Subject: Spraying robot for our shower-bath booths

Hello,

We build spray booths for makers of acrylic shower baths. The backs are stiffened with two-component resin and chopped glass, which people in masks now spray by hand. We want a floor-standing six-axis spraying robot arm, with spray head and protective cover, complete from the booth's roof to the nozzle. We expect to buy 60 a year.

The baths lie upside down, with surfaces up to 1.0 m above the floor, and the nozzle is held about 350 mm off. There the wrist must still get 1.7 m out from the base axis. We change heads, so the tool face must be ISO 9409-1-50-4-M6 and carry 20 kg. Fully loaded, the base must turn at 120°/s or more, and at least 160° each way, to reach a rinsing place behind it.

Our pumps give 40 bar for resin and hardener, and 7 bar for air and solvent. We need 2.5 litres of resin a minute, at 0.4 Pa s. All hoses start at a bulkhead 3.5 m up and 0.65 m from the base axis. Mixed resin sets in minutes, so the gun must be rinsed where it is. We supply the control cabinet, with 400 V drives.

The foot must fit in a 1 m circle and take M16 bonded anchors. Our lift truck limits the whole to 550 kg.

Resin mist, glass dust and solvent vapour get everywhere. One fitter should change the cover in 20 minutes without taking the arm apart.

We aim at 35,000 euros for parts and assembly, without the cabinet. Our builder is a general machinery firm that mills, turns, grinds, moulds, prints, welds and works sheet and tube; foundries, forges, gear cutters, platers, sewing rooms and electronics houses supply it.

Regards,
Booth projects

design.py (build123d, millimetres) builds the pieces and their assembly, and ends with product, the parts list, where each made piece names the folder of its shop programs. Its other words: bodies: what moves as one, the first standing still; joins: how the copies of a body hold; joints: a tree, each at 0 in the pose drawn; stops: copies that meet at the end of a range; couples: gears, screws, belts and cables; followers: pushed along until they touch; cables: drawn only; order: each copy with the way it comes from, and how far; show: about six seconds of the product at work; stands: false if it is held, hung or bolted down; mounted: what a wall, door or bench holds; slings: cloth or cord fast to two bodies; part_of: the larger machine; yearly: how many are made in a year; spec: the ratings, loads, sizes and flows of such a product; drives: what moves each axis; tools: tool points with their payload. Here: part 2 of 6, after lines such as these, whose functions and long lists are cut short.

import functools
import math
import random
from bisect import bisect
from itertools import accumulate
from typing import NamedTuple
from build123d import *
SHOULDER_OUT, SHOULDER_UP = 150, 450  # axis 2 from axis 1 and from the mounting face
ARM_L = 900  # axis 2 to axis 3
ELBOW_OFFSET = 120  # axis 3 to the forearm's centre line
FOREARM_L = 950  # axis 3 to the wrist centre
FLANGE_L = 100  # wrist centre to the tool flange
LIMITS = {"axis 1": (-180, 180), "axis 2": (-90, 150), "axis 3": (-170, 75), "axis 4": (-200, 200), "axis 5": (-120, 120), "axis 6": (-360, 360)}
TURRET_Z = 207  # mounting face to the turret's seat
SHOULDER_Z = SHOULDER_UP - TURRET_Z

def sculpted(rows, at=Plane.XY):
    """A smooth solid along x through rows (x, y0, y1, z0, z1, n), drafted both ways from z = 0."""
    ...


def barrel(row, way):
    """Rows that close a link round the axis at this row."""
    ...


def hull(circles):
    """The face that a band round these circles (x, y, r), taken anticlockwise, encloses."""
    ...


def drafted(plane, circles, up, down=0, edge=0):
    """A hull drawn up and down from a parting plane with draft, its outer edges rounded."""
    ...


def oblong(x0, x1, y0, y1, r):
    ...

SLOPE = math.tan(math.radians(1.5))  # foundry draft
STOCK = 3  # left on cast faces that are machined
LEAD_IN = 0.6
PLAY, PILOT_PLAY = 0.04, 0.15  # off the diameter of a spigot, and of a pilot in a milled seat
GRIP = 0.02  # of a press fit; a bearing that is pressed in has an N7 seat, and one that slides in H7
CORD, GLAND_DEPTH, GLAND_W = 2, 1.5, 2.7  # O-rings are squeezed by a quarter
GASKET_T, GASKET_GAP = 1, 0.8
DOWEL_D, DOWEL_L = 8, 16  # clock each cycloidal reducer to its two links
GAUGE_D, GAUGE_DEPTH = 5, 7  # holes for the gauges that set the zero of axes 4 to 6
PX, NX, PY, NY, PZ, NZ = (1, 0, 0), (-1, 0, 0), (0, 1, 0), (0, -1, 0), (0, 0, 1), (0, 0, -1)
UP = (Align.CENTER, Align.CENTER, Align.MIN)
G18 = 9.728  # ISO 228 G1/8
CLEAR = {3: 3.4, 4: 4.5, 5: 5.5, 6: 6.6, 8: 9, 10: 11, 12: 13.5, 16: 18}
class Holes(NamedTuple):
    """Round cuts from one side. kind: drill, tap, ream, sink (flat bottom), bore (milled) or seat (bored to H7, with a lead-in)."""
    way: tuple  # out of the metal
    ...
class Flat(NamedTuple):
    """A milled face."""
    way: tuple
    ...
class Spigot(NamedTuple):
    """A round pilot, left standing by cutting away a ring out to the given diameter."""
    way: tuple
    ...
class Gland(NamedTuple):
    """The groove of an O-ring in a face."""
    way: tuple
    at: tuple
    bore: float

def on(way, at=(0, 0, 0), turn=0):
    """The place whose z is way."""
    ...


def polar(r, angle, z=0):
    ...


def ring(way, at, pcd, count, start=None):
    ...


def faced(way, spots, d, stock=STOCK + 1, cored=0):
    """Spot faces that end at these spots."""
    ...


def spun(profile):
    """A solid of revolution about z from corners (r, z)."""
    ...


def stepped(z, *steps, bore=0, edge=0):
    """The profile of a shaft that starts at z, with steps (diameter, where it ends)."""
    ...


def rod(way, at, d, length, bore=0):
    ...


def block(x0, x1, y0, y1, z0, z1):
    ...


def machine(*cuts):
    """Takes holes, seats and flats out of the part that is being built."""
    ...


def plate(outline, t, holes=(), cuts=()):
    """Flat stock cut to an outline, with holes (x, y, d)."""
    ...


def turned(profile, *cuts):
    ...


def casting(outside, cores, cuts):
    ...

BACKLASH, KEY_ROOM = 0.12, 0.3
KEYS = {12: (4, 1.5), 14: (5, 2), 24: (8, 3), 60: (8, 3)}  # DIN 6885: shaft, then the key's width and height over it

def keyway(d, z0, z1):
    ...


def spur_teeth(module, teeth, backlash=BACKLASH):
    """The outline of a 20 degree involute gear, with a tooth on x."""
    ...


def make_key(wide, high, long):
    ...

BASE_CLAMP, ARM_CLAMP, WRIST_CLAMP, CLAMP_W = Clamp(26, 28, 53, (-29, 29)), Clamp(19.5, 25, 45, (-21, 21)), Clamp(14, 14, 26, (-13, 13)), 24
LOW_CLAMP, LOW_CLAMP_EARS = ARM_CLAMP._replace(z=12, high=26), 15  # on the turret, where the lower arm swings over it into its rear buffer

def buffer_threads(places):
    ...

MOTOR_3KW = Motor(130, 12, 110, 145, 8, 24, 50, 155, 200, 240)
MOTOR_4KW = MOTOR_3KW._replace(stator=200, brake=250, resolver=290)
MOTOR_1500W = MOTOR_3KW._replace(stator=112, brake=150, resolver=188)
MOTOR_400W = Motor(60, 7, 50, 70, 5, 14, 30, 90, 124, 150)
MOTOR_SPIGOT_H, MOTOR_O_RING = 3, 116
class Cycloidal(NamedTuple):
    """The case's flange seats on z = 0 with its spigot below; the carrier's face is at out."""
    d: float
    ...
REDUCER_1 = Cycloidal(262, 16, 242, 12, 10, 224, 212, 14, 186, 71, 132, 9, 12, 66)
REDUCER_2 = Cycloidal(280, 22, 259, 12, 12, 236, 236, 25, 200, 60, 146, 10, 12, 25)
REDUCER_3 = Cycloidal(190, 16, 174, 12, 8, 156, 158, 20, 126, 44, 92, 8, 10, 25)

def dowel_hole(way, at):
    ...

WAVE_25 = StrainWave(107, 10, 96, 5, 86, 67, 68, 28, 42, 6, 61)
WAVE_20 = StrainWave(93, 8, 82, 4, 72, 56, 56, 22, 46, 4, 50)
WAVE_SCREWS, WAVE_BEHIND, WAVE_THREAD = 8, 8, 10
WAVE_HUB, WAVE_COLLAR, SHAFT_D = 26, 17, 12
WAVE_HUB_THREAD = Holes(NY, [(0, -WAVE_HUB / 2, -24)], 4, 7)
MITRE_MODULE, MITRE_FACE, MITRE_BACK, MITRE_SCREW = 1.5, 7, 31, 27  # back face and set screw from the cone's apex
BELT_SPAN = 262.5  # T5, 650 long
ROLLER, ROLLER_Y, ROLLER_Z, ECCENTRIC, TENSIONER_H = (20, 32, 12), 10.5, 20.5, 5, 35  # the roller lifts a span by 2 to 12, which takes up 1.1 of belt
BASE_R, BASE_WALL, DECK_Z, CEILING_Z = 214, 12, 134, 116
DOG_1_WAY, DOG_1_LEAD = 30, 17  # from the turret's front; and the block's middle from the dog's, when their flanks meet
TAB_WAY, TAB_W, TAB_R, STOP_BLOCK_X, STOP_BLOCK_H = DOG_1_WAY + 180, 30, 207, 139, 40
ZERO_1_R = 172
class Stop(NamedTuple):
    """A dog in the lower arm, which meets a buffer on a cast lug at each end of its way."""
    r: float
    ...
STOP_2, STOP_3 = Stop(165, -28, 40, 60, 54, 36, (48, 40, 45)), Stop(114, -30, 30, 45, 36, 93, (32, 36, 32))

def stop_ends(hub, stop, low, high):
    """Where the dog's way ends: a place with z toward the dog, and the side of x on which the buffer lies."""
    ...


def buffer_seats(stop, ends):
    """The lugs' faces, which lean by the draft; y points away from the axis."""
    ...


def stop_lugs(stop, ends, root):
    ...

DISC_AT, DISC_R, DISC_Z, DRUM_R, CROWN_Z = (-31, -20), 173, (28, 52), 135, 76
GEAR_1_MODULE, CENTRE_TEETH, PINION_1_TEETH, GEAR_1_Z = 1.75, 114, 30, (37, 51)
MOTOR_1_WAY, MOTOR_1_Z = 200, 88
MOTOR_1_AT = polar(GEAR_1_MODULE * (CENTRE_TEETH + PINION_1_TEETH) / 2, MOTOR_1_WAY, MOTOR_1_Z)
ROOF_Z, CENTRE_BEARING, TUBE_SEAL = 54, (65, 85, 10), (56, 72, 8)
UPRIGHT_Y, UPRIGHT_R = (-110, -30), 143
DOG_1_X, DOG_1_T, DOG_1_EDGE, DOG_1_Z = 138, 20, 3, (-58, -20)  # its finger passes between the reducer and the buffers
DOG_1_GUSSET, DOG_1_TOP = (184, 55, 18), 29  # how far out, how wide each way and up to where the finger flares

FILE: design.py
def shoulder(y):
    return SHOULDER_OUT, y, SHOULDER_Z


ENDS_2 = stop_ends(shoulder(0), STOP_2, *LIMITS["axis 2"])
TURRET_RING = Holes(NZ, ring(NZ, (0, 0, 0), REDUCER_1.pcd, REDUCER_1.screws), 10, 16, "tap")
MOTOR_1_THREADS = Holes(PZ, ring(PZ, MOTOR_1_AT, MOTOR_3KW.pcd, 4), 8, 16, "tap")
SHOULDER_RING = Holes(PY, ring(PY, shoulder(UPRIGHT_Y[1]), REDUCER_2.pcd, REDUCER_2.screws), 12, 22, "tap")
MOTOR_2_THREADS = Holes(NY, ring(NY, shoulder(UPRIGHT_Y[0]), MOTOR_4KW.pcd, 4), 8, 14, "tap")
SHOULDER_PLUGS = Holes(NY, ring(NY, shoulder(UPRIGHT_Y[0]), 170, 2), G18, 24, "tap")
TURRET_PLUG = Holes(PZ, [(-60, 70, CROWN_Z - 2)], G18, 25, "tap")
TURRET_CLAMP = (0, 96, CROWN_Z - 2)
TURRET_CLAMP_THREADS = Holes(PZ, [(x, *TURRET_CLAMP[1:]) for x in LOW_CLAMP.screws], 5, 12, "tap")
CASE_1_DOWEL, CASE_2_DOWEL = dowel_hole(NZ, (0, -REDUCER_1.pcd / 2, 0)), dowel_hole(PY, (SHOULDER_OUT, UPRIGHT_Y[1], SHOULDER_Z - REDUCER_2.pcd / 2))
TURRET_ZERO = Holes(PZ, [polar(ZERO_1_R, DOG_1_WAY, DOG_1_TOP)], DOWEL_D, 38, "ream")
TURRET_CUTS = [
    faced(NZ, [(0, 0, 0)], 2 * DRUM_R + 2, cored=196), Holes(NZ, [(0, 0, 0)], REDUCER_1.spigot, ROOF_Z - 1, "seat", 180),
    Holes(NZ, [(0, 0, ROOF_Z)], CENTRE_BEARING[1] + GRIP, 10, "seat", 46), Holes(NZ, [(0, 0, ROOF_Z + 10)], 78, 1, "bore", 46),
    Holes(NZ, [(0, 0, ROOF_Z + 11)], TUBE_SEAL[1], 12, "seat", 46), TURRET_RING, CASE_1_DOWEL,
    Flat(PZ, MOTOR_1_AT, 140, 140), Holes(PZ, [MOTOR_1_AT], MOTOR_3KW.spigot, 5, "seat"), Holes(PZ, [MOTOR_1_AT], 62, MOTOR_1_Z - GEAR_1_Z[0] + 3, "bore"),
    MOTOR_1_THREADS, faced(PZ, TURRET_PLUG.spots, 20, 3), TURRET_PLUG, faced(PZ, [TURRET_CLAMP], 64, 3), TURRET_CLAMP_THREADS, TURRET_ZERO,
    faced(PY, [shoulder(UPRIGHT_Y[1])], REDUCER_2.d + 8, 14, 180), Holes(PY, [shoulder(UPRIGHT_Y[1])], REDUCER_2.spigot, REDUCER_2.behind + 2, "seat", 180),
    SHOULDER_RING, CASE_2_DOWEL,
    faced(NY, [shoulder(UPRIGHT_Y[0])], 196, 13, 96), Holes(NY, [shoulder(UPRIGHT_Y[0])], MOTOR_4KW.spigot, 22, "seat", 96), MOTOR_2_THREADS, SHOULDER_PLUGS,
]
TURRET_PARTING = 40


def upright_section():
    """The upright seen along x: it thins upward by its draft."""
    top, y0, y1 = SHOULDER_Z + UPRIGHT_R + 1, UPRIGHT_Y[0] - STOCK, UPRIGHT_Y[1] + STOCK
    grow = 0.02 * (top - TURRET_PARTING)
    return [(y0 - grow, TURRET_PARTING), (y1 + grow, TURRET_PARTING), (y1, top), (y0, top)]


def turret_dog():
    """The finger, whose flanks lie flat on the stop block, and the gusset that roots it in the drum."""
    r, lead, (tip, neck), (out, half, high) = DOG_1_EDGE, math.radians(DOG_1_LEAD), DOG_1_Z, DOG_1_GUSSET
    flank = [(x, (x * math.sin(lead) - TAB_W / 2 - r) / math.cos(lead)) for x in (DOG_1_X + r, DOG_1_X + DOG_1_T - r)]
    finger = [(x, side * y, r) for side in (-1, 1) for x, y in flank[::-side]]
    root = oblong(DOG_1_X - SLOPE * (high - neck), out, -half, half, 8)
    with BuildPart() as dog:
        loft([Plane.XY.offset(z) * hull([(x, y, r + SLOPE * rise) for x, y, r in circles])
              for z, circles, rise in ((tip, finger, tip - neck), (neck, finger, 0), (high, root, 0), (DOG_1_TOP, root, DOG_1_TOP - high))], ruled=True)
        loft([Plane.XY.offset(z) * hull(oblong(DRUM_R - 24, DOG_1_X + 12, -wide, wide, r)) for z, wide in ((-STOCK, half - 19), (high, half - 2), (DOG_1_TOP, half - 1))], ruled=True)
    return dog.part


@functools.cache
def turret_outside():
    with BuildPart() as upright:
        with BuildSketch(Plane.XZ):
            add(hull([(4, 56, 12), (84, 54, 10), (SHOULDER_OUT + 100, 112, 28), (SHOULDER_OUT, SHOULDER_Z, UPRIGHT_R), (22, 165, 27)]))
        extrude(amount=140)
        with BuildSketch(Plane.YZ):
            Polygon(*upright_section(), align=None)
        extrude(amount=320, both=True, mode=Mode.INTERSECT)
    with BuildPart() as turret:
        for x, y, z, r in ((0, 0, -STOCK, DRUM_R - 0.5), (0, 0, 16, DRUM_R), (*DISC_AT, DISC_Z[0], DISC_R - 0.3), (*DISC_AT, TURRET_PARTING, DISC_R),
                           (*DISC_AT, DISC_Z[1], DISC_R - 0.3), (-12, -7, CROWN_Z - 6, 140), (-8, -5, CROWN_Z, 124)):
            with BuildSketch(Plane((x, y, z))):
                Circle(r)
        loft(ruled=True)
        x, y, _ = MOTOR_1_AT
        add(drafted(Plane.XY.offset(TURRET_PARTING), oblong(x - 67, x + 67, y - 67, y + 67, 16), MOTOR_1_Z + STOCK - TURRET_PARTING))
        add(upright.part)
        add(Rot(0, 0, DOG_1_WAY) * turret_dog())
        add(stop_lugs(STOP_2, ENDS_2, UPRIGHT_Y[1] - 15))
        add(block(42, 93, UPRIGHT_Y[1], 27, CROWN_Z - 4, 90))  # ties the rear lug to the crown
    return turret.part


def turret_block():
    """The print of the core that forms the shoulder's bore, the lugs, the overhang below them and the top of the dog."""
    with BuildPart() as lump:
        add(drafted(Plane.XY.offset(TURRET_PARTING), oblong(8, SHOULDER_OUT + UPRIGHT_R + 30, UPRIGHT_Y[0] - 45, UPRIGHT_Y[1] + 80, 14), SHOULDER_Z + 80, 8))
        out, half, _ = DOG_1_GUSSET
        add(Rot(0, 0, DOG_1_WAY) * drafted(Plane.XY.offset(TURRET_PARTING), oblong(DRUM_R - 27, out + 14, -half - 12, half + 12, 6), 10, TURRET_PARTING - DOG_1_TOP + 4))
    return lump.part


def turret_cores():
    y = UPRIGHT_Y[0]
    gear_room = spun([(0, -35), (100, -35), (103, TURRET_PARTING), (102, ROOF_Z - 6), (96, ROOF_Z), (26, ROOF_Z), (25, CROWN_Z + 4), (18, CROWN_Z + 8), (17, CROWN_Z + 30), (0, CROWN_Z + 30)])
    bore = on(PY, shoulder(0)) * spun([(0, y - 20), (50, y - 20), (50, y + 20), (100, y + 20), (110, y + 30), (114, UPRIGHT_Y[1] + 20), (0, UPRIGHT_Y[1] + 20)])
    pockets = [(40, 94, 12), (126, 94, 12), (40, 152, 12)], [(162, 102, 12), (206, 108, 13)]
    return [gear_room, bore, *(drafted(Plane.XZ.offset(20 - y), pocket, 0, 62, 5) for pocket in pockets)]


def make_turret():
    return casting(turret_outside(), turret_cores(), [*TURRET_CUTS, *buffer_threads(buffer_seats(STOP_2, ENDS_2))])


CABLE_TUBE = stepped(-4, (84, 0), (TUBE_SEAL[0] - PLAY, TURRET_Z + CROWN_Z - CEILING_Z), bore=50, edge=0.8)
CABLE_TUBE_HOLES = Holes(NZ, ring(NZ, (0, 0, -4), 72, 4), CLEAR[5], 4.5)


TUBE_GLAND_Z, TUBE_O_RING, GUIDE_RING_T = 10, TUBE_SEAL[0] - 2 * GLAND_DEPTH, 13


def make_cable_tube():
    with BuildPart() as tube:
        add(turned(CABLE_TUBE, CABLE_TUBE_HOLES))
        add(rod(PZ, (0, 0, TUBE_GLAND_Z - GLAND_W / 2), TUBE_SEAL[1], GLAND_W, TUBE_O_RING), mode=Mode.SUBTRACT)
    return tube.part


def make_cable_guide():
    with BuildPart() as guide:  # the harness turns freely in its rounded mouth
        add(spun(stepped(0, (84, GUIDE_RING_T), bore=48)))
        machine(Holes(NZ, [(x, y, 0) for x, y, _ in CABLE_TUBE_HOLES.spots], CLEAR[5], GUIDE_RING_T))
        fillet([edge for edge in guide.edges().filter_by(GeomType.CIRCLE) if abs(edge.radius - 24) < 0.1], 6)
    return guide.part


def make_centre_gear():
    with BuildPart() as gear:
        with BuildSketch(Plane.XY.offset(GEAR_1_Z[0])):
            add(spur_teeth(GEAR_1_MODULE, CENTRE_TEETH))
        extrude(amount=GEAR_1_Z[1] - GEAR_1_Z[0])
        add(spun(stepped(-10, (REDUCER_1.bore - PLAY, 10.1), (72, ROOF_Z), (CENTRE_BEARING[0] + GRIP, ROOF_Z + 10))))
        Hole(29)
    return gear.part


def spur_gear(blank, module, teeth, *cuts, key=0, backlash=BACKLASH):
    """A turned blank with teeth on its largest diameter."""
    low, high = min(z for _, z in blank), max(z for _, z in blank)
    with BuildPart() as gear:
        with BuildSketch(Plane.XY.offset(low)):
            add(spur_teeth(module, teeth, backlash))
        extrude(amount=high - low)
        add(spun([(r + (r > module * teeth / 2), z) for r, z in blank]), mode=Mode.INTERSECT)
        if key:
            add(keyway(key, low, high), mode=Mode.SUBTRACT)
        machine(*cuts)
    return gear.part


PINION_1_TOP = MOTOR_1_Z - GEAR_1_Z[0] + 1  # from the motor's face
PINION_1 = stepped(MOTOR_SPIGOT_H, (42, PINION_1_TOP - 16), (GEAR_1_MODULE * (PINION_1_TEETH + 2), PINION_1_TOP), bore=MOTOR_3KW.shaft + 0.02, edge=0.3)
PINION_1_SCREW = Holes(PY, [(0, 21, 20)], 4, 11, "tap")


def make_turret_pinion():
    return spur_gear(PINION_1, GEAR_1_MODULE, PINION_1_TEETH, PINION_1_SCREW, key=MOTOR_3KW.shaft)


# ---------------------------------------------------------------- lower arm
# Above the shoulder the arm bows backward, round the turret and the base, so that its forward buffer has its whole stroke.
ARM_ROWS = [(0, 34, 130, -122, 122, 5), (90, 34, 132, -107, 107, 4.5), (200, 42, 142, -46, 98, 3.8), (350, 74, 169, -24, 120, 3.4), (440, 94, 184, -50, 94, 3.2),
            (520, 100, 188, -71, 71, 3.2), (640, 100, 186, -70, 70, 3.2), (780, 100, 182, -82, 82, 4), (ARM_L, 100, 178, -96, 96, 5)]
ARM_WALLS = [15, 14, 11, 10, 10, 10, 10, 11, 15]
ELBOW_Y = 52  # both machined faces of the elbow housing
PILOT = 4  # a carrier's depth in its seat
COVER_T, GROMMET_BORE, GROMMET_HOLE = 3, 34, 42


class Hub(NamedTuple):
    x: float
    reducer: Cycloidal
    carrier: float  # y of the carrier's face
    seat: float  # of the screws' heads
    cover: float
    opening: float
    stop: Stop


HUBS = [Hub(0, REDUCER_2, UPRIGHT_Y[1] + REDUCER_2.out, 47, 134, 178, STOP_2), Hub(ARM_L, REDUCER_3, ELBOW_Y + REDUCER_3.out, 113, 182, 124, STOP_3)]


def hub_ring(h):
    return Holes(PY, ring(PY, (h.x, h.seat, 0), h.reducer.out_pcd, h.reducer.out_screws), CLEAR[h.reducer.out_screw], h.seat - h.carrier + 1)


def hub_cover_threads(h):
    return Holes(PY, ring(PY, (h.x, h.cover, 0), h.opening + 18, 6), 5, 11, "tap")


def hub_dog(h):
    spot = Pos(h.x, h.stop.seat, 0) * Rot(0, 180 + h.stop.angle if h.x else h.stop.angle, 0) * Pos(h.stop.r, 0, 0)
    return Holes(NY, [tuple(spot.position)], h.stop.d, h.stop.depth, "seat")


def hub_dowel(h):
    return dowel_hole(NY, (h.x + h.reducer.out_pcd / 2, h.carrier, 0))


def hub_zero(h):
    """At the axis's zero a setting pin passes through the arm into the reducer's flange."""
    return Holes(PY, [(abs(h.x - h.reducer.pcd / 2), h.cover + 4, 0)], DOWEL_D, h.cover - h.stop.seat + 10, "ream")


DOG_WALL = 12
ARM_TOOLING = Holes(PY, [(x, y, z + aside) for x, y, z in ((190, 143, 24), (740, 186, 0)) for aside in (-24, 24)], 9, 106)  # hold the casting on the mill, and drain it
ARM_CUTS = [cut for h in HUBS for cut in (
    faced(NY, [(h.x, h.carrier - PILOT, 0)], h.reducer.carrier + 34, 7), Holes(NY, [(h.x, h.carrier - PILOT, 0)], h.reducer.carrier, PILOT, "seat"),
    faced(NY, hub_dog(h).spots, h.stop.d + 12, 7), hub_dog(h), hub_dowel(h), hub_zero(h),
    faced(PY, [(h.x, h.cover, 0)], h.opening + 44, 7, h.opening - 4), faced(PY, [(h.x, h.seat, 0)], h.opening - 4, 10), hub_ring(h), hub_cover_threads(h))]


def boss(way, at, d, back, pull=PZ):
    """A round pad on the parting: its face stands proud by the stock, and more toward the parting for draft."""
    peak = STOCK + 0.01 * d
    with BuildPart() as pad:
        add(rod(way, Vector(at) - Vector(way) * back, d, back + peak + 1))
        with BuildSketch(Plane(at, x_dir=way, z_dir=Vector(way).cross(Vector(pull)))):
            Polygon((3 - back, -150), (peak - 3, -150), (peak, 0), (peak - 3, 150), (3 - back, 150), (-back, 0), align=None)
        extrude(amount=d, both=True, mode=Mode.INTERSECT)
    return pad.part


def link(rows):
    return sculpted(barrel(rows[0], -1) + rows[1:-1] + barrel(rows[-1], 1))


@functools.cache
def arm_outside():
    with BuildPart() as arm:
        add(link(ARM_ROWS))
        for h in HUBS:
            add(boss(NY, (h.x, h.carrier - PILOT, 0), h.reducer.carrier + 22, 36))
            add(boss(PY, (h.x, h.cover, 0), h.opening + 36, 32))
            (x, y, z), r = hub_dog(h).spots[0], h.stop.d / 2 + DOG_WALL
            add(drafted(Plane.XY, oblong(x - r - 1, x + r + 1, y - STOCK - 1, y + h.stop.depth + DOG_WALL, 6), *(abs(z) + r, 12)[::1 if z > 0 else -1], edge=3))
    return arm.part


def arm_cores():
    with BuildPart() as core:
        add(link([(x, y0 + w, y1 - w, z0 + 10, z1 - 10, n) for (x, y0, y1, z0, z1, n), w in zip(ARM_ROWS, ARM_WALLS)]))
        for h in HUBS:
            add(rod(PY, (h.x, h.cover - 45, 0), h.opening, 100))
            r, deep = h.stop.d / 2 + DOG_WALL, h.stop.depth
            add(on(PY, hub_dog(h).spots[0]) * spun([(0, 0), (r, 0), (r - 2, deep + 3), (r - 8, deep + 9), (0, deep + 9)]), mode=Mode.SUBTRACT)
    return [core.part]


def make_lower_arm():
    return casting(arm_outside(), arm_cores(), [ARM_TOOLING, *ARM_CUTS])


def make_hub_cover(h):
    return plate(Circle(h.opening / 2 + 17), COVER_T, [(0, 0, GROMMET_HOLE), *((x, y, CLEAR[5]) for x, y, _ in ring(PZ, (0, 0, 0), h.opening + 18, 6))])


def elbow(y):
    return 0, y, -ELBOW_OFFSET


ELBOW_BACK, ELBOW_FRONT, ELBOW_TOP = -120, 122, 60
REAR_BEARING, FRONT_BEARING, FRONT_BEARING_U = (60, 78, 10), (80, 100, 10), 100
FRONT_BEARING_FLOAT = 0.5  # the rear bearing locates the forearm; the front one's outer ring stands off the floor of its seat
# Reducer 3's oil is shut in by the neck seal and the rear seal, each on a hardened ring, and by O-rings under the rear ring and the gear case.
# The neck seal is pressed home in the bare housing; the front bearing, on the tube, passes through its lip.
# The roll gears' grease is shut in by the cover's gasket and by a seal in the tube's end, on the sleeve that leads the cables through.
NECK_SEAL, REAR_SEAL, SLEEVE_SEAL, CASE_O_RING, REAR_SEAL_U = (105, 120, 7), (70, 85, 8), (40, 47, 4), 84, ELBOW_BACK - 3
NECK_BOSS, NECK_SEAL_U, NECK_ROOM_U = 128, ELBOW_FRONT - NECK_SEAL[2], FRONT_BEARING_U + FRONT_BEARING[2] + 1
ROLL_MODULE, WHEEL_TEETH, PINION_4_TEETH = 2, 66, 44
ROLL_Y = -ROLL_MODULE * (WHEEL_TEETH + PINION_4_TEETH) / 2
CASE_Y, CASE_R, CASE_RIM_R, CASE_FLOOR, CASE_BACK = -44, 122, 131, ELBOW_BACK - 16, ELBOW_BACK - 60
ROLL_ADAPTER_L = 22
CASE_BOLTS, CASE_DOWELS = [(y, z) for y in (-34, 34) for z in (-40, 40)], [(0, -49), (0, 49)]
ENDS_3 = stop_ends(elbow(0), STOP_3, *(180 - a for a in LIMITS["axis 3"][::-1]))
ELBOW_RING = Holes(PY, ring(PY, elbow(ELBOW_Y), REDUCER_3.pcd, REDUCER_3.screws), 8, 16, "tap")
MOTOR_3_THREADS = Holes(NY, ring(NY, elbow(-ELBOW_Y), MOTOR_1500W.pcd, 4), 8, 16, "tap")
CASE_THREADS = Holes(NX, [(ELBOW_BACK, y, z) for y, z in CASE_BOLTS], 8, 17, "tap")
PAD_U = (-60, 40)
PAD_THREADS = Holes(PZ, [(x, y, ELBOW_TOP) for x in PAD_U for y in (-22, 22)], 8, 17, "tap")  # box pad: four M8, blind in ribs under the roof
ELBOW_PLUGS = Holes(NY, [(-58, -47, -40), (0, -47, -ELBOW_OFFSET - 80)], G18, 19, "tap")  # with the forearm level: the oil's level, and the sump
ZERO_4 = Holes(PZ, [(ELBOW_FRONT - 14, 0, NECK_BOSS / 2 + 1)], GAUGE_D, GAUGE_DEPTH, "ream")  # at zero a two-pin gauge enters this hole and the one in the neck
ELBOW_TOOLING = Holes(PY, [(-106, ELBOW_Y, -64), (105, ELBOW_Y, -88)], 9, 2 * ELBOW_Y)  # hold the casting on the mill
CASE_3_DOWEL = dowel_hole(PY, (0, ELBOW_Y, REDUCER_3.pcd / 2 - ELBOW_OFFSET))
ELBOW_CUTS = [
    faced(NY, [elbow(-ELBOW_Y)], 196, 5, 96), Holes(NY, [elbow(-ELBOW_Y)], MOTOR_1500W.spigot, 22, "seat", 96), MOTOR_3_THREADS, faced(NY, ELBOW_PLUGS.spots, 20, 3), ELBOW_PLUGS,
    faced(PY, [elbow(ELBOW_Y)], 200, cored=144), Holes(PY, [elbow(ELBOW_Y)], REDUCER_3.spigot, 24, "seat", 144), ELBOW_RING, CASE_3_DOWEL,
    Flat(PZ, (-10, 0, ELBOW_TOP), 140, 90, 5), PAD_THREADS, ZERO_4,
    Flat(NX, (ELBOW_BACK, 0, -10), 110, 150), Holes(NX, [(ELBOW_BACK, 0, 0)], REAR_BEARING[1] - GRIP, REAR_BEARING[2], "seat", 68), CASE_THREADS,
    Holes(NX, [(ELBOW_BACK, y, z) for y, z in CASE_DOWELS], 6, 8, "ream"), Gland(NX, (ELBOW_BACK, 0, 0), CASE_O_RING),
    Flat(PX, (ELBOW_FRONT, 0, -14), 140, 170, 5), Holes(PX, [(ELBOW_FRONT, 0, 0)], NECK_SEAL[1], NECK_SEAL[2], "seat", 90),
    Holes(PX, [(NECK_SEAL_U, 0, 0)], NECK_SEAL[0] + 5, NECK_SEAL_U - NECK_ROOM_U, "bore", 90),
    Holes(PX, [(NECK_ROOM_U, 0, 0)], FRONT_BEARING[1] + GRIP, NECK_ROOM_U - FRONT_BEARING_U + FRONT_BEARING_FLOAT, "seat", 90),
]


@functools.cache
def elbow_outside():
    back, front = ELBOW_BACK - STOCK, ELBOW_FRONT + STOCK
    with BuildPart() as housing:
        add(drafted(Plane.XZ, [(back + 10, 49, 10), (back + 14, -52, 14), (0, -ELBOW_OFFSET, 104), (front - 26, -64, 26), (front - 14, 43, 14)], 49, 49, edge=6))
        add(on(PX) * spun([(0, 62), (46, 62), (58, 88), (NECK_BOSS / 2, 98), (NECK_BOSS / 2, 102), (0, 102)]))
        add(boss(PX, (ELBOW_FRONT, 0, 0), NECK_BOSS, 23, PY))
        add(drafted(Plane.XZ, oblong(-76, 56, 30, ELBOW_TOP + STOCK + 1, 6), 38, 38, edge=3))
        add(drafted(Plane.XZ.offset(40), oblong(-67, 67, -ELBOW_OFFSET - 67, -ELBOW_OFFSET + 67, 14), ELBOW_Y + STOCK - 40))
        add(on(PY, elbow(0)) * spun([(0, 40), (98, 40), (97, ELBOW_Y + STOCK), (0, ELBOW_Y + STOCK)]))
        add(stop_lugs(STOP_3, ENDS_3, 40))
    return housing.part


def elbow_cores():
    with BuildPart() as core:
        add(drafted(Plane.XZ, [(-84, 30, 14), (-84, -50, 14), (0, -ELBOW_OFFSET, 90), (78, -62, 16), (78, 30, 14)], 32, 30, edge=8))
        add(on(PX) * spun([(0, ELBOW_BACK - 40), (36, ELBOW_BACK - 39), (36, 60), (47, 90), (47, ELBOW_FRONT + 39), (0, ELBOW_FRONT + 40)]))
        add(on(PY, elbow(0)) * spun([(0, -85), (49, -85), (51, 0), (76, 0), (73, 85), (0, 85)]))
        add([block(x - 10, x + 10, -40, 40, 35, 50) for x in PAD_U], mode=Mode.SUBTRACT)
        add([on(PY, spot) * spun([(0, 0), (12, 0), (9, 25), (0, 25)]) for spot in MOTOR_3_THREADS.spots], mode=Mode.SUBTRACT)
    return [core.part]


def make_elbow_housing():
    return casting(elbow_outside(), elbow_cores(), [ELBOW_TOOLING, *ELBOW_CUTS, *buffer_threads(buffer_seats(STOP_3, ENDS_3))])


ROLL_THREADS = Holes(PX, ring(PX, (ELBOW_BACK, ROLL_Y, 0), WAVE_25.pcd, WAVE_SCREWS), 5, 20, "tap")
CASE_HOLES = Holes(NX, [(CASE_FLOOR - STOCK, y, z) for y, z in CASE_BOLTS], CLEAR[8], 20)
CASE_COVER_T, CASE_COVER_PCD = 5, 2 * CASE_RIM_R - 14
CASE_COVER_THREADS = Holes(NX, ring(NX, (CASE_BACK, CASE_Y, 0), CASE_COVER_PCD, 8), 5, 10, "tap")
CASE_COVER_DOWELS = Holes(NX, ring(NX, (CASE_BACK, CASE_Y, 0), CASE_COVER_PCD, 2, 0), 6, 9, "ream")  # reamed in one set-up with the rear seal's seat
CASE_PLUGS = Holes(PX, [(ELBOW_BACK, CASE_Y - 30, z) for z in (-95, 95)], G18, 21, "tap")  # grease goes in at one, and out at the other
CASE_FACES = [faced(way, [(x, CASE_Y, 0)], 2 * CASE_RIM_R + 4) for way, x in ((PX, ELBOW_BACK), (NX, CASE_BACK))]
CASE_CUTS = [
    Holes(PX, [(ELBOW_BACK, 0, 0)], 72, 19, "bore"), Holes(PX, [(ELBOW_BACK, ROLL_Y, 0)], WAVE_25.body, 19, "seat"),
    ROLL_THREADS, Holes(PX, [(ELBOW_BACK, y, z) for y, z in CASE_DOWELS], 6.05, 9, "ream"), CASE_PLUGS,
    CASE_COVER_THREADS, CASE_COVER_DOWELS, Holes(NX, CASE_HOLES.spots, 16, STOCK, "sink"), Holes(NX, [(CASE_FLOOR - 2, 0, 0)], REAR_SEAL[1], REAR_SEAL_U - CASE_FLOOR + 2, "seat", 72),
]


def case_outside():
    back, front = CASE_BACK - STOCK, ELBOW_BACK + STOCK
    with BuildPart() as pan:
        with BuildSketch(Plane((0, CASE_Y, 0), x_dir=PY, z_dir=NZ)) as half:
            Polygon((0, front), (CASE_R - 1, front), (CASE_R, back + 20), (CASE_RIM_R - 0.5, back + 19), (CASE_RIM_R, back), (0, back), align=None)
            fillet([v for v in half.vertices() if v.X > 0 and v.Y > back], 3.5)
        revolve(axis=Axis((0, CASE_Y, 0), PX))
    return pan.part


def case_cores():
    with BuildPart() as core:
        add(on(PX, (0, CASE_Y, 0)) * spun([(0, CASE_BACK - 33), (CASE_R - 8, CASE_BACK - 33), (CASE_R - 6, CASE_BACK - STOCK), (CASE_R - 7.5, CASE_FLOOR - 2), (0, CASE_FLOOR - 2)]))
        fillet(core.edges().sort_by(Axis.X)[-1], 4)
    return [core.part]


def make_gear_case():
    return casting(case_outside(), case_cores(), [*CASE_FACES, CASE_HOLES, *CASE_CUTS])


# Two dowels locate the cover, and the sleeve's pilot sits in a bored seat of it: the seal's track stands within 0.06 of axis 4.
CASE_COVER_HOLES = [(y - CASE_Y, z, CLEAR[5]) for _, y, z in CASE_COVER_THREADS.spots]
SLEEVE_FLANGE_T, SLEEVE_L, SLEEVE_PCD, SLEEVE_PILOT, SLEEVE_BORE = 3, 20, 52, 42, 32
SLEEVE_FITS = [(SLEEVE_SEAL[0], -SLEEVE_L, 0.5 - CASE_COVER_T), (SLEEVE_PILOT - GRIP, 0.5 - CASE_COVER_T, 0)]  # diameter, from, to: track and pilot, ground as one
CABLE_SLEEVE = stepped(-SLEEVE_L, *(fit[::2] for fit in SLEEVE_FITS), (62, SLEEVE_FLANGE_T), bore=SLEEVE_BORE, edge=1)
CABLE_SLEEVE_HOLES = Holes(PZ, ring(PZ, (0, 0, SLEEVE_FLANGE_T), SLEEVE_PCD, 4), CLEAR[3], SLEEVE_FLANGE_T + 0.5)
SLEEVE_THREADS = Holes(PZ, ring(PZ, (-CASE_Y, 0, CASE_COVER_T), SLEEVE_PCD, 4), 3, CASE_COVER_T + 2, "tap")
SLEEVE_SEAT = Holes(PZ, [(-CASE_Y, 0, CASE_COVER_T)], SLEEVE_PILOT, CASE_COVER_T + 0.5, "seat", SLEEVE_PILOT - 4)
COVER_DOWEL_HOLES = Holes(PZ, [(y - CASE_Y, 0, CASE_COVER_T) for _, y, _ in CASE_COVER_DOWELS.spots], 6.05, CASE_COVER_T + 0.3, "ream", 5.8)
CASE_OUT = CASE_BACK - GASKET_GAP - CASE_COVER_T
# The liner stands still with the sleeve, and keeps the wrist's cables off the steel and off the cored bore that turns round them.
# It is pressed in up to its shoulder, and a bead on its nose snaps out behind the sleeve's mouth
LINER_D, LINER_BORE, LINER_L, LINER_OUT, LINER_EDGE = 35, 28, 320, SLEEVE_FLANGE_T + 3, 0.8
LINER_IN, LINER_SEAT, LINER_BEAD, LINER_BEAD_Z = LINER_OUT - LINER_L, SLEEVE_BORE + 4 * GRIP, SLEEVE_BORE + 0.8, SLEEVE_FLANGE_T - 0.9
LINER_NOSE = [(LINER_D / 2, -SLEEVE_L), (LINER_SEAT / 2, -SLEEVE_L), (LINER_SEAT / 2, LINER_BEAD_Z), (LINER_BEAD / 2, LINER_BEAD_Z + 0.5),
              (LINER_BEAD / 2, SLEEVE_FLANGE_T), (LINER_BEAD / 2 - LINER_EDGE, LINER_OUT)]
CABLE_LINER = [*LINER_NOSE, (LINER_BORE / 2 + LINER_EDGE, LINER_OUT), (LINER_BORE / 2, LINER_OUT - LINER_EDGE), (LINER_BORE / 2, LINER_IN + LINER_EDGE),
               (LINER_BORE / 2 + LINER_EDGE, LINER_IN), (LINER_D / 2 - LINER_EDGE, LINER_IN), (LINER_D / 2, LINER_IN + LINER_EDGE)]


def case_cover_blank():
    return plate(Circle(CASE_RIM_R), CASE_COVER_T, [(-CASE_Y, 0, SLEEVE_SEAT.cored), *CASE_COVER_HOLES])


def make_gear_case_cover():
    blank = case_cover_blank()
    with BuildPart() as cover:
        add(blank)
        machine(SLEEVE_SEAT, COVER_DOWEL_HOLES, SLEEVE_THREADS)
    return cover.part


def make_gear_case_gasket():
    return plate(Circle(CASE_RIM_R - 1), GASKET_T, [(-CASE_Y, 0, SLEEVE_SEAL[0] - 0.4), *CASE_COVER_HOLES, *((x, y, CLEAR[6]) for x, y, _ in COVER_DOWEL_HOLES.spots)])


def make_cable_sleeve():
    return turned(CABLE_SLEEVE, CABLE_SLEEVE_HOLES)


def make_cable_liner():
    return turned(CABLE_LINER)


ROLL_ADAPTER = [(34, 0), (53, 0), (53.5, 0.5), (53.5, ROLL_ADAPTER_L - 0.5), (53, ROLL_ADAPTER_L), (25.5, ROLL_ADAPTER_L), (25, ROLL_ADAPTER_L - 0.5), (25, 9), (33.5, 9), (33.5, 0.5)]
MOTOR_4_THREADS = Holes(PZ, ring(PZ, (0, 0, ROLL_ADAPTER_L), MOTOR_400W.pcd, 4), 5, 9.5, "tap")
ROLL_ADAPTER_CUTS = [Holes(PZ, ring(PZ, (0, 0, ROLL_ADAPTER_L), WAVE_25.pcd, WAVE_SCREWS), CLEAR[5], ROLL_ADAPTER_L + 0.5), MOTOR_4_THREADS]
KEY_HOLE = Holes(PY, [(0, WAVE_25.d / 2, -WAVE_HUB_THREAD.spots[0][2] - WAVE_25.flange)], 5, 30)  # reaches the wave generator's set screw


def make_roll_adapter():
    return turned(ROLL_ADAPTER, *ROLL_ADAPTER_CUTS, KEY_HOLE)


# The roll gears are induction-hardened and mesh over 17: 480 MPa on the flanks at rated torque and 630 at peak, where they bear 1,100.
# Each is cut 0.05 thin. Their runout takes up to 0.04 of that 0.1, which is 5 minutes of arc at the forearm.
PINION_4_W, PINION_4_R, PINION_4_BORE, PINION_4_PILOT, ROLL_BACKLASH = 16, ROLL_MODULE * (PINION_4_TEETH + 2) / 2, 24, 2, 0.05
PINION_4 = [(WAVE_25.output / 2 + 0.3, -PINION_4_PILOT), (PINION_4_R, -PINION_4_PILOT), (PINION_4_R, PINION_4_W), (PINION_4_BORE / 2 + 0.5, PINION_4_W),
            (PINION_4_BORE / 2, PINION_4_W - 0.5), (PINION_4_BORE / 2, 0), (WAVE_25.output / 2, 0), (WAVE_25.output / 2, 0.3 - PINION_4_PILOT)]
PINION_4_HOLES = Holes(PZ, ring(PZ, (0, 0, PINION_4_W), WAVE_25.out_pcd, WAVE_SCREWS), CLEAR[6], PINION_4_W + 0.5)
WHEEL_U, WHEEL_W, WHEEL_HUB_L, TAB_WASHER_T, LOCK_NUT_W = ELBOW_BACK - 43, 17, 31, 1.5, 11  # from its rear face; the teeth stand clear of reducer 4's housing
WHEEL = stepped(0, (ROLL_MODULE * (WHEEL_TEETH + 2), WHEEL_W), (76, WHEEL_HUB_L), bore=REAR_BEARING[0] + 0.02, edge=0.3)
NECK_U = ELBOW_FRONT + 3


def seal_track(bore, d, long, nose=0):
    """A hardened ring for a lip seal; its far end leads the lip on and bears on a bearing's inner ring, if need be by a narrower nose."""
    end = long - 2 * (nose > 0)
    return [(d / 2 - 0.5, 0), (d / 2, 0.5), (d / 2, end - 2.5), (d / 2 - 1.5, end), *([(nose / 2, end), (nose / 2, long)] if nose else []),
            (bore / 2 + 0.8, long), (bore / 2, long - 1.5), (bore / 2, 0.8), (bore / 2 + 0.8, 0)]


SPACER = seal_track(REAR_BEARING[0] + PLAY, REAR_SEAL[0], ELBOW_BACK - WHEEL_U - WHEEL_HUB_L)
NECK_RING = seal_track(FRONT_BEARING[0] - GRIP, NECK_SEAL[0], NECK_U - FRONT_BEARING_U - FRONT_BEARING[2], FRONT_BEARING[0] + 6)


def make_roll_pinion():
    return spur_gear(PINION_4, ROLL_MODULE, PINION_4_TEETH, PINION_4_HOLES, backlash=ROLL_BACKLASH)


def make_roll_wheel():
    return spur_gear(WHEEL, ROLL_MODULE, WHEEL_TEETH, key=REAR_BEARING[0], backlash=ROLL_BACKLASH)


def make_roll_spacer():
    return turned(SPACER)


def make_neck_ring():
    return turned(NECK_RING)


def make_tab_washer():
    with BuildPart() as washer:  # MB12; of its outer tabs only the one that is bent into the nut is drawn
        add(rod(PZ, (0, 0, 0), 73, TAB_WASHER_T, REAR_BEARING[0] + 0.2))
        add([block(27.5, 38, -3.3, 3.3, 0, TAB_WASHER_T), block(37.5, 39, -3.3, 3.3, 0, 7)])
    return washer.part


def make_lock_nut():
    with BuildPart() as nut:  # KM12, M60 x 2
        add(spun(stepped(0, (80, LOCK_NUT_W), bore=REAR_BEARING[0])))
        with PolarLocations(40, 4):
            Box(6, 7, LOCK_NUT_W, align=UP, mode=Mode.SUBTRACT)
    return nut.part


# ---------------------------------------------------------------- forearm; tube and fork are two castings, as the lathe takes 1,000
NECK_D, TUBE_BACK, TUBE_FRONT = 120, -176, 450
JOINT_D, JOINT_PCD, JOINT_T, JOINT_PILOT = 152, 135, 12, 84  # a straight driver passes the neck to its screws
THREAD_END, ROLL_GLAND_U, ROLL_O_RING = WHEEL_U + 1, ELBOW_BACK - 6, REAR_BEARING[0] - 2 * GLAND_DEPTH
JOURNAL = [(28.5, TUBE_BACK), (30, TUBE_BACK + 1.5), (30, ELBOW_BACK + 10), (33, ELBOW_BACK + 10), (33, 84), (39, FRONT_BEARING_U - 2), (40 + GRIP / 2, FRONT_BEARING_U),
           (40 + GRIP / 2, NECK_U), (NECK_D / 2, NECK_U)]
TUBE_BORE = [(21, TUBE_BACK - 40), (21, 90), (30, 125), (48, 142), (NECK_D / 2 - 8, 150), (NECK_D / 2 - 8, 316), (37, 368), (37, TUBE_FRONT + 40)]
TUBE_HOLES = Holes(NZ, ring(NZ, (0, 0, TUBE_FRONT - JOINT_T), JOINT_PCD, 8), CLEAR[8], JOINT_T + 1)
TUBE_DOWEL = Holes(PZ, [(0, JOINT_PCD / 2, TUBE_FRONT)], 6.05, 8, "ream")
NECK_ZERO = Holes(PY, [(0, NECK_D / 2 + 0.5, NECK_U + 7)], GAUGE_D, GAUGE_DEPTH, "ream")
TUBE_KEY, KEYSEAT_L = (8, 7, 28), 52  # width, height, length: 30 MPa on the tube at peak torque. Its seat runs out through the thread, for the washer's tab
KEYSEAT_X, KEYSEAT_U = REAR_BEARING[0] / 2 + KEYS[REAR_BEARING[0]][1] - TUBE_KEY[1], WHEEL_U + TUBE_KEY[2] + (TUBE_KEY[0] - KEYSEAT_L) / 2


def tube_skin():
    return [(NECK_D / 2, 320), (45, 372), (45, TUBE_FRONT - JOINT_T - 4), (49, TUBE_FRONT - JOINT_T)]


def tube_profile():
    front = [(JOINT_D / 2, TUBE_FRONT - JOINT_T), (JOINT_D / 2, TUBE_FRONT), (JOINT_PILOT / 2 + LEAD_IN, TUBE_FRONT), (JOINT_PILOT / 2, TUBE_FRONT - LEAD_IN),
             (JOINT_PILOT / 2, TUBE_FRONT - 5), (37, TUBE_FRONT - 5)]
    r, floor = SLEEVE_SEAL[1] / 2, TUBE_BACK + SLEEVE_SEAL[2] + 1
    return [*JOURNAL, *tube_skin(), *front, *TUBE_BORE[-2:0:-1], (21, floor), (r, floor), (r, TUBE_BACK + LEAD_IN), (r + LEAD_IN, TUBE_BACK)]


def make_forearm_tube():
    with BuildPart() as tube:
        add(spun(tube_profile()))
        machine(TUBE_HOLES, TUBE_DOWEL, NECK_ZERO)
        add(rod(PZ, (0, 0, ROLL_GLAND_U - GLAND_W / 2), NECK_D, GLAND_W, ROLL_O_RING), mode=Mode.SUBTRACT)
        add(on(PX, (KEYSEAT_X, 0, KEYSEAT_U)) * make_key(*TUBE_KEY[:2], KEYSEAT_L), mode=Mode.SUBTRACT)
    return tube.part


def make_roll_key():
    wide, high, long = TUBE_KEY
    with BuildPart() as key:
        Box(high, wide, long, align=(Align.MIN, Align.CENTER, Align.MIN))
    return key.part

# The fork and all that is in it
FORK_BACK, FORK_Y, FORK_R, GAP_Y, GAP_BACK = TUBE_FRONT - FOREARM_L, 60, 62, 49, -78
CROSS_X, ROOM_Z, FORK_PILOT_L = -BELT_SPAN, 41, 4
FORK_ROWS = [(FORK_BACK + 8, 44, 44, 2), (-472, 46, 46, 2.3), (-440, 51, 54, 4), (-380, 52, 56, 5), (-250, 51, 56, 5)]  # x, half height, half width, fullness
HATCHES = {1: (-312, -94, 63), -1: (-460, -212, 59)}  # side: the opening's ends, and its face
HATCH_Y, HATCH_RIM = 40.5, 13
CARTRIDGE_D, CARTRIDGE_PCD, SUPPORT_BEARING, SHAFT_BEARING = 54, 65, (50, 80, 10), (12, 28, 8)
HOLDER_X, HOLDER_T = -362, 12
BELT_COVER_SCREWS = [(x, side * z) for x, z in ((-52, 52), (-170, 49), (-298, 31)) for side in (-1, 1)]
FORK_THREADS = Holes(NX, ring(NX, (FORK_BACK, 0, 0), JOINT_PCD, 8), 8, 18, "tap")
FORK_DOWEL = Holes(NX, [(FORK_BACK, 0, JOINT_PCD / 2)], 6, 8, "ream")
LEDGE_Z, LEDGE_L, POST_L, POST_W, POST_H = 17, 16, 26, 38, 14  # a ledge in the fork's mouth carries the post of the cable clamp, which reaches into the tube
POST_THREADS = Holes(NX, [(FORK_BACK - FORK_PILOT_L, y, LEDGE_Z + 6) for y in (-5.5, 5.5)], 4, 11, "tap")
ZERO_X = 51  # at axis 5's zero a setting pin passes the fork's cheek into the wrist body's nose
ZERO_5 = Holes(NY, [(ZERO_X, -FORK_Y, 0)], GAUGE_D, FORK_Y - GAP_Y + 1, "ream")
BEND_THREADS = Holes(PY, ring(PY, (0, FORK_Y, 0), WAVE_25.pcd, WAVE_SCREWS), 5, 13, "tap")
HOLDER_HOLES = Holes(PZ, [(HOLDER_X + HOLDER_T / 2, y, 50) for y in (-26, 26)], CLEAR[5], 12)


def hatch_threads(side):
    x0, x1, z = HATCHES[side]
    return Holes((0, 0, side), [(x, y * (HATCH_Y + 6), side * z) for x in (x0 + 22, (x0 + x1) / 2, x1 - 22) for y in (-1, 1)], 4, 9, "tap")


def belt_cover_threads(side):
    return Holes((0, side, 0), [(x, side * FORK_Y, z) for x, z in BELT_COVER_SCREWS], 4, 13, "tap")


def cartridge_threads(side):
    return Holes((0, side, 0), ring(PY, (CROSS_X, side * FORK_Y, 0), CARTRIDGE_PCD, 4), 4, 13, "tap")


def tensioner_thread(side):
    return Holes((0, side, 0), [(CROSS_X / 2 + ECCENTRIC, side * FORK_Y, -side * ROLLER_Y)], 6, 13, "tap")


FORK_CUTS = [
    *(cut for s, d in ((1, WAVE_25.body), (-1, SUPPORT_BEARING[1] + GRIP)) for cut in (
        Flat((0, s, 0), (-128, s * FORK_Y, 0), 390, 130, 5), Holes((0, s, 0), [(0, s * FORK_Y, 0)], d, 12, "seat"),
        Holes((0, s, 0), [(CROSS_X, s * FORK_Y, 0)], CARTRIDGE_D, 13, "seat"), belt_cover_threads(s), cartridge_threads(s), tensioner_thread(s))),
    BEND_THREADS, ZERO_5,
    *(cut for s, (x0, x1, z) in HATCHES.items() for cut in (Flat((0, 0, s), ((x0 + x1) / 2, 0, s * z), x1 - x0 + 2 * HATCH_RIM + 4, 116, 5), hatch_threads(s))),
    faced(PZ, HOLDER_HOLES.spots, 12, 3), HOLDER_HOLES,
    faced(NX, [(FORK_BACK - FORK_PILOT_L, 0, 0)], JOINT_D + 6, 6, 2 * LEDGE_Z), Spigot(NX, (FORK_BACK, 0, 0), JOINT_PILOT - PILOT_PLAY, JOINT_D + 6, FORK_PILOT_L),
    FORK_THREADS, FORK_DOWEL, POST_THREADS,
]


@functools.cache
def fork_outside():
    with BuildPart() as fork:
        add(drafted(Plane.XZ, [(CROSS_X, 0, 56), (0, 0, FORK_R + 1)], FORK_Y + STOCK, FORK_Y + STOCK))
        add(sculpted([(x, -z, z, -y, y, n) for x, z, y, n in FORK_ROWS], Plane.XZ))
        add(boss(NX, (FORK_BACK - FORK_PILOT_L, 0, 0), JOINT_D, 19.5, PY))
        for side, (x0, x1, z) in HATCHES.items():
            add(drafted(Plane.XZ, oblong(x0 - HATCH_RIM - 1, x1 + HATCH_RIM + 1, *sorted((side * 30, side * (z + STOCK + 1))), 6), HATCH_Y + HATCH_RIM, HATCH_Y + HATCH_RIM))
    return fork.part


def fork_cores():
    with BuildPart() as room:
        add(block(-420, GAP_BACK - 8, -GAP_Y, GAP_Y, -ROOM_Z, ROOM_Z))
        fillet(room.edges(), 12)
        add(on(PX) * spun([(0, FORK_BACK - 45), (33, FORK_BACK - 44), (33, -485), (39, -460), (40, -410), (0, -410)]))
        add(drafted(Plane.XZ, oblong(FORK_BACK - 12, FORK_BACK - FORK_PILOT_L + LEDGE_L, LEDGE_Z, ROOM_Z, 3), ROOM_Z, ROOM_Z) & fork_outside(), mode=Mode.SUBTRACT)
        for side, (x0, x1, z) in HATCHES.items():
            with BuildSketch():
                add(hull(oblong(x0, x1, -HATCH_Y, HATCH_Y, 6)))
            extrude(amount=side * (z + 12))
    return [room.part, drafted(Plane.XZ, oblong(GAP_BACK, 100, -100, 100, 8), GAP_Y, GAP_Y, edge=3)]


def make_fork():
    return casting(fork_outside(), fork_cores(), FORK_CUTS)


POST_HOLES = Holes(NX, [(-POST_L / 2, y, z) for _, y, z in POST_THREADS.spots], CLEAR[4], POST_L)
WRIST_CLAMP_THREADS = Holes(NZ, [(0, y, WRIST_CLAMP.z) for y in WRIST_CLAMP.screws], 5, POST_H + 2, "tap")


def make_clamp_post():
    with BuildPart() as post:
        with Locations((0, 0, WRIST_CLAMP.z)):
            Box(POST_L, POST_W, POST_H, align=UP)
        machine(POST_HOLES, WRIST_CLAMP_THREADS)
    return post.part


HATCH_T = 2


def hatch_outline(side, ends=8, rim=HATCH_RIM):
    x0, x1, _ = HATCHES[side]
    return hull(oblong(x0 - ends, x1 + ends, -HATCH_Y - rim, HATCH_Y + rim, 6))


def make_access_cover(side):
    return plate(hatch_outline(side), HATCH_T, [(x, y, CLEAR[4]) for x, y, _ in hatch_threads(side).spots])


def make_access_gasket(side):
    return plate(hatch_outline(side) - hatch_outline(side, 0, 0), GASKET_T, [(x, y, CLEAR[4]) for x, y, _ in hatch_threads(side).spots])


BELT_COVER_H, BELT_COVER_RIM, BELT_WAY, BELT_ROOMS = 47, 6, 35, ((0, 56, 18), (CROSS_X, 39, 13))
BELT_COVER_HOLES = Holes(PZ, [(x, y, BELT_COVER_RIM) for x, y in BELT_COVER_SCREWS], CLEAR[4], BELT_COVER_RIM + 0.5)
BELT_COVER_CUTS = [Flat(NZ, (-128, 0, 0), 390, 130), faced(PZ, BELT_COVER_HOLES.spots, 8, 18), BELT_COVER_HOLES]


def belt_dome(wall):
    """The room over belt, reducer and cartridge, grown by a wall."""
    with BuildPart() as dome:
        add(drafted(Plane.XY.offset(-STOCK), [(x, 0, BELT_WAY + wall) for x in (CROSS_X, 0)], BELT_COVER_H - 4.5 + wall + STOCK, edge=4 + wall))
        for x, r, high in BELT_ROOMS:
            add(Pos(x, 0, 0) * spun([(0, -STOCK), (r + wall, -STOCK), (r + wall - 0.6, high + wall - 2.5), (r + wall - 3, high + wall), (20, high + wall + 6), (0, high + wall + 6)]))
    return dome.part


@functools.cache
def belt_cover_outside():
    with BuildPart() as cover:
        add(drafted(Plane.XY.offset(-STOCK), [(CROSS_X, 0, 54.5), (0, 0, FORK_R)], BELT_COVER_RIM + 1 + STOCK))
        add(belt_dome(4.5))
    return cover.part


def belt_cover_cores():
    with BuildPart() as core:
        add(belt_dome(0))
        add(drafted(Plane.XY.offset(-STOCK), [(x, 0, BELT_WAY) for x in (CROSS_X, 0)], 0, 24))
        add([Pos(x, 0, 0) * spun([(0, -30), (r - 1, -30), (r, -STOCK), (0, -STOCK)]) for x, r, _ in BELT_ROOMS])
    return [core.part]


@functools.cache
def make_belt_cover():
    return casting(belt_cover_outside(), belt_cover_cores(), BELT_COVER_CUTS)


@functools.cache
def make_belt_cover_gasket():
    with BuildSketch() as rim:
        add(hull([(CROSS_X, 0, 54), (0, 0, FORK_R - 1)]))
        add(hull([(x, 0, BELT_ROOMS[1][1]) for x in (CROSS_X, 0)]), mode=Mode.SUBTRACT)
        Circle(BELT_ROOMS[0][1], mode=Mode.SUBTRACT)
    return plate(rim.sketch, GASKET_T, [(x, y, CLEAR[4]) for x, y in BELT_COVER_SCREWS])


GEARBOX = (42, 39, 31)  # half sizes


def gearbox_threads(side):
    return Holes((side, 0, 0), ring(PX, (side * GEARBOX[0], 0, 0), MOTOR_400W.pcd, 4), 5, 10, "tap")


GEARBOX_CUTS = [cut for s in (1, -1) for cut in (
    Holes((0, s, 0), [(0, s * GEARBOX[1], 0)], 50, GEARBOX[1] + 1, "seat"), Holes((s, 0, 0), [(s * GEARBOX[0], 0, 0)], MOTOR_400W.spigot, 5, "seat"),
    Holes((s, 0, 0), [(s * GEARBOX[0], 0, 0)], 47, GEARBOX[0] - 6, "bore"), gearbox_threads(s))]
GEARBOX_PLUG = Holes(PZ, [(0, 0, GEARBOX[2])], G18, 10, "tap")  # under the front hatch: both meshes are seen and greased through it
GEAR_SPACER_L = GEARBOX[0] - MOTOR_SPIGOT_H - MITRE_BACK  # from a shaft's shoulder to its mitre gear; faced to suit the mesh


def gear_spacer(shaft):
    return stepped(0, (shaft + 10, GEAR_SPACER_L), bore=shaft + 0.1, edge=0.2)


@functools.cache
def make_gear_spacer(shaft):
    with BuildPart() as spacer:
        add(spun(gear_spacer(shaft)))
        add(keyway(shaft, 0, GEAR_SPACER_L), mode=Mode.SUBTRACT)
    return spacer.part


def make_bevel_gearbox():
    with BuildPart() as box:
        Box(*(2 * half for half in GEARBOX))
        machine(*GEARBOX_CUTS, GEARBOX_PLUG)
    return box.part


HOLDER_THREADS = Holes(PY, [(y, ROOM_Z, HOLDER_T / 2) for _, y, _ in HOLDER_HOLES.spots], 5, 12, "tap")
HOLDER_R = 36
HOLDER_CLAMP = Holes(NY, [(x, -HOLDER_R, HOLDER_T / 2) for x in (-6, 6)], 4, 8, "tap")  # two set screws press the motor against the window's far side


def make_motor_holder():
    size = MOTOR_400W.square
    with BuildSketch() as outline:
        add(hull(oblong(-HOLDER_R, HOLDER_R, -HOLDER_R, ROOM_Z, 3)))
        with BuildSketch(mode=Mode.SUBTRACT):
            with Locations((0, -0.25)):
                Rectangle(size - 0.5, size - 0.5)
            Rectangle(0.95 * size + 1, 0.95 * size + 1, rotation=45, mode=Mode.INTERSECT)
    return plate(outline.sketch, HOLDER_T, cuts=[HOLDER_THREADS, HOLDER_CLAMP])


# Cartridges, trunnion and shafts are measured from the bevel gears' apex.
BEARING_AT, PULLEY_AT, SHAFT_END = (32, 70), 79, 100
# Only the inner rings are pressed, which takes 7 microns of the bearings' 11 to 25 (C3). The outer rings slide in H7 seats:
# the one behind the gear takes its thrust, and the one behind the pulley floats.
SEAT_R, END_FLOAT = (SHAFT_BEARING[1] + GRIP) / 2, 0.1
BEARING_SEATS = [(14.5, 78), (SEAT_R, 77.5), (SEAT_R, 70 - END_FLOAT), (12, 70 - END_FLOAT), (12, 40), (SEAT_R, 40)]
CARTRIDGE = [(24.5, 32), (25 - PLAY / 2, 32.5), (25 - PLAY / 2, GEARBOX[1] + 0.05), (27 - PLAY / 2, GEARBOX[1] + 0.05), (27 - PLAY / 2, FORK_Y), (37, FORK_Y), (37, FORK_Y + 6),
             (19, FORK_Y + 6), (19, 78), *BEARING_SEATS, (SEAT_R, 32.5), (14.5, 32)]
CARTRIDGE_HOLES = Holes(PZ, ring(PZ, (0, 0, FORK_Y + 6), CARTRIDGE_PCD, 4), CLEAR[4], 6.5)
CIRCLIP, SUPPORT_R = (47, 2, 2.15), (SUPPORT_BEARING[0] - GRIP) / 2  # DIN 471 50: groove, thickness, groove's width. The support bearing slides on, and floats in the fork
TRUNNION = [(27.5, 29.5), (28 - PLAY / 2, 30), (28 - PLAY / 2, 32), (39, 32), (39, 38), (28, 38), (28, 50), (SUPPORT_R, 50), (SUPPORT_R, FORK_Y + 6), (24, FORK_Y + 7), (19, FORK_Y + 7), (19, 78),
            *BEARING_SEATS, (SEAT_R, 30), (14.5, 29.5)]
TRUNNION_HOLES = Holes(PZ, ring(PZ, (0, 0, 38), 68, 6), CLEAR[4], 6.5)
SHAFT_SEAT = SHAFT_D + 0.01
SHAFT_FITS = [(SHAFT_D - GRIP, 15, 32), (SHAFT_SEAT, 32, 40), (SHAFT_SEAT, 70, 78), (SHAFT_D - GRIP, 78, SHAFT_END)]  # diameter, from, to: gear, m5 bearing seats, pulley
WRIST_SHAFT = stepped(15, *(fit[::2] for fit in SHAFT_FITS[:2]), (15, 70), *(fit[::2] for fit in SHAFT_FITS[2:]), edge=0.5)
SHAFT_KEY, SHAFT_KEYS_AT = (4, 4, 12), (24, 88)


@functools.cache
def make_cartridge():
    return turned(CARTRIDGE, CARTRIDGE_HOLES)


def make_trunnion():
    with BuildPart() as trunnion:
        add(turned(TRUNNION, TRUNNION_HOLES))
        add(rod(PZ, (0, 0, FORK_Y), SUPPORT_BEARING[1], CIRCLIP[2], CIRCLIP[0]), mode=Mode.SUBTRACT)
    return trunnion.part


def make_circlip():
    with BuildSketch() as outline:
        with Locations((-1, 0)):
            Circle(27.6)
        add(hull(oblong(22, 30.4, -8, 8, 2)))
        Rectangle(32, 3, align=(Align.MIN, Align.CENTER), mode=Mode.SUBTRACT)
    return plate(outline.sketch, CIRCLIP[1], [(0, 0, CIRCLIP[0]), *((27, y, 2.5) for y in (-4.7, 4.7))])


@functools.cache
def make_wrist_shaft():
    with BuildPart() as shaft:
        add(spun(WRIST_SHAFT))
        add([on(PX, (3.5, 0, z)) * make_key(*SHAFT_KEY) for z in SHAFT_KEYS_AT], mode=Mode.SUBTRACT)
    return shaft.part


WRIST_R, WRIST_Y, WRIST_FLOOR = 40, FORK_Y - WAVE_25.out, 22
FLANGE_T = 12
NOSE_X = FLANGE_L - FLANGE_T - WAVE_20.out - WAVE_20.flange
WRIST_RING = Holes(NY, ring(NY, (0, WRIST_FLOOR, 0), WAVE_25.out_pcd, WAVE_SCREWS), CLEAR[6], 11)
TRUNNION_THREADS = Holes(NY, ring(NY, (0, -WRIST_Y, 0), 68, 6), 4, 11, "tap")
NOSE_THREADS = Holes(PX, ring(PX, (NOSE_X, 0, 0), WAVE_20.pcd, WAVE_SCREWS), 4, 9, "tap")
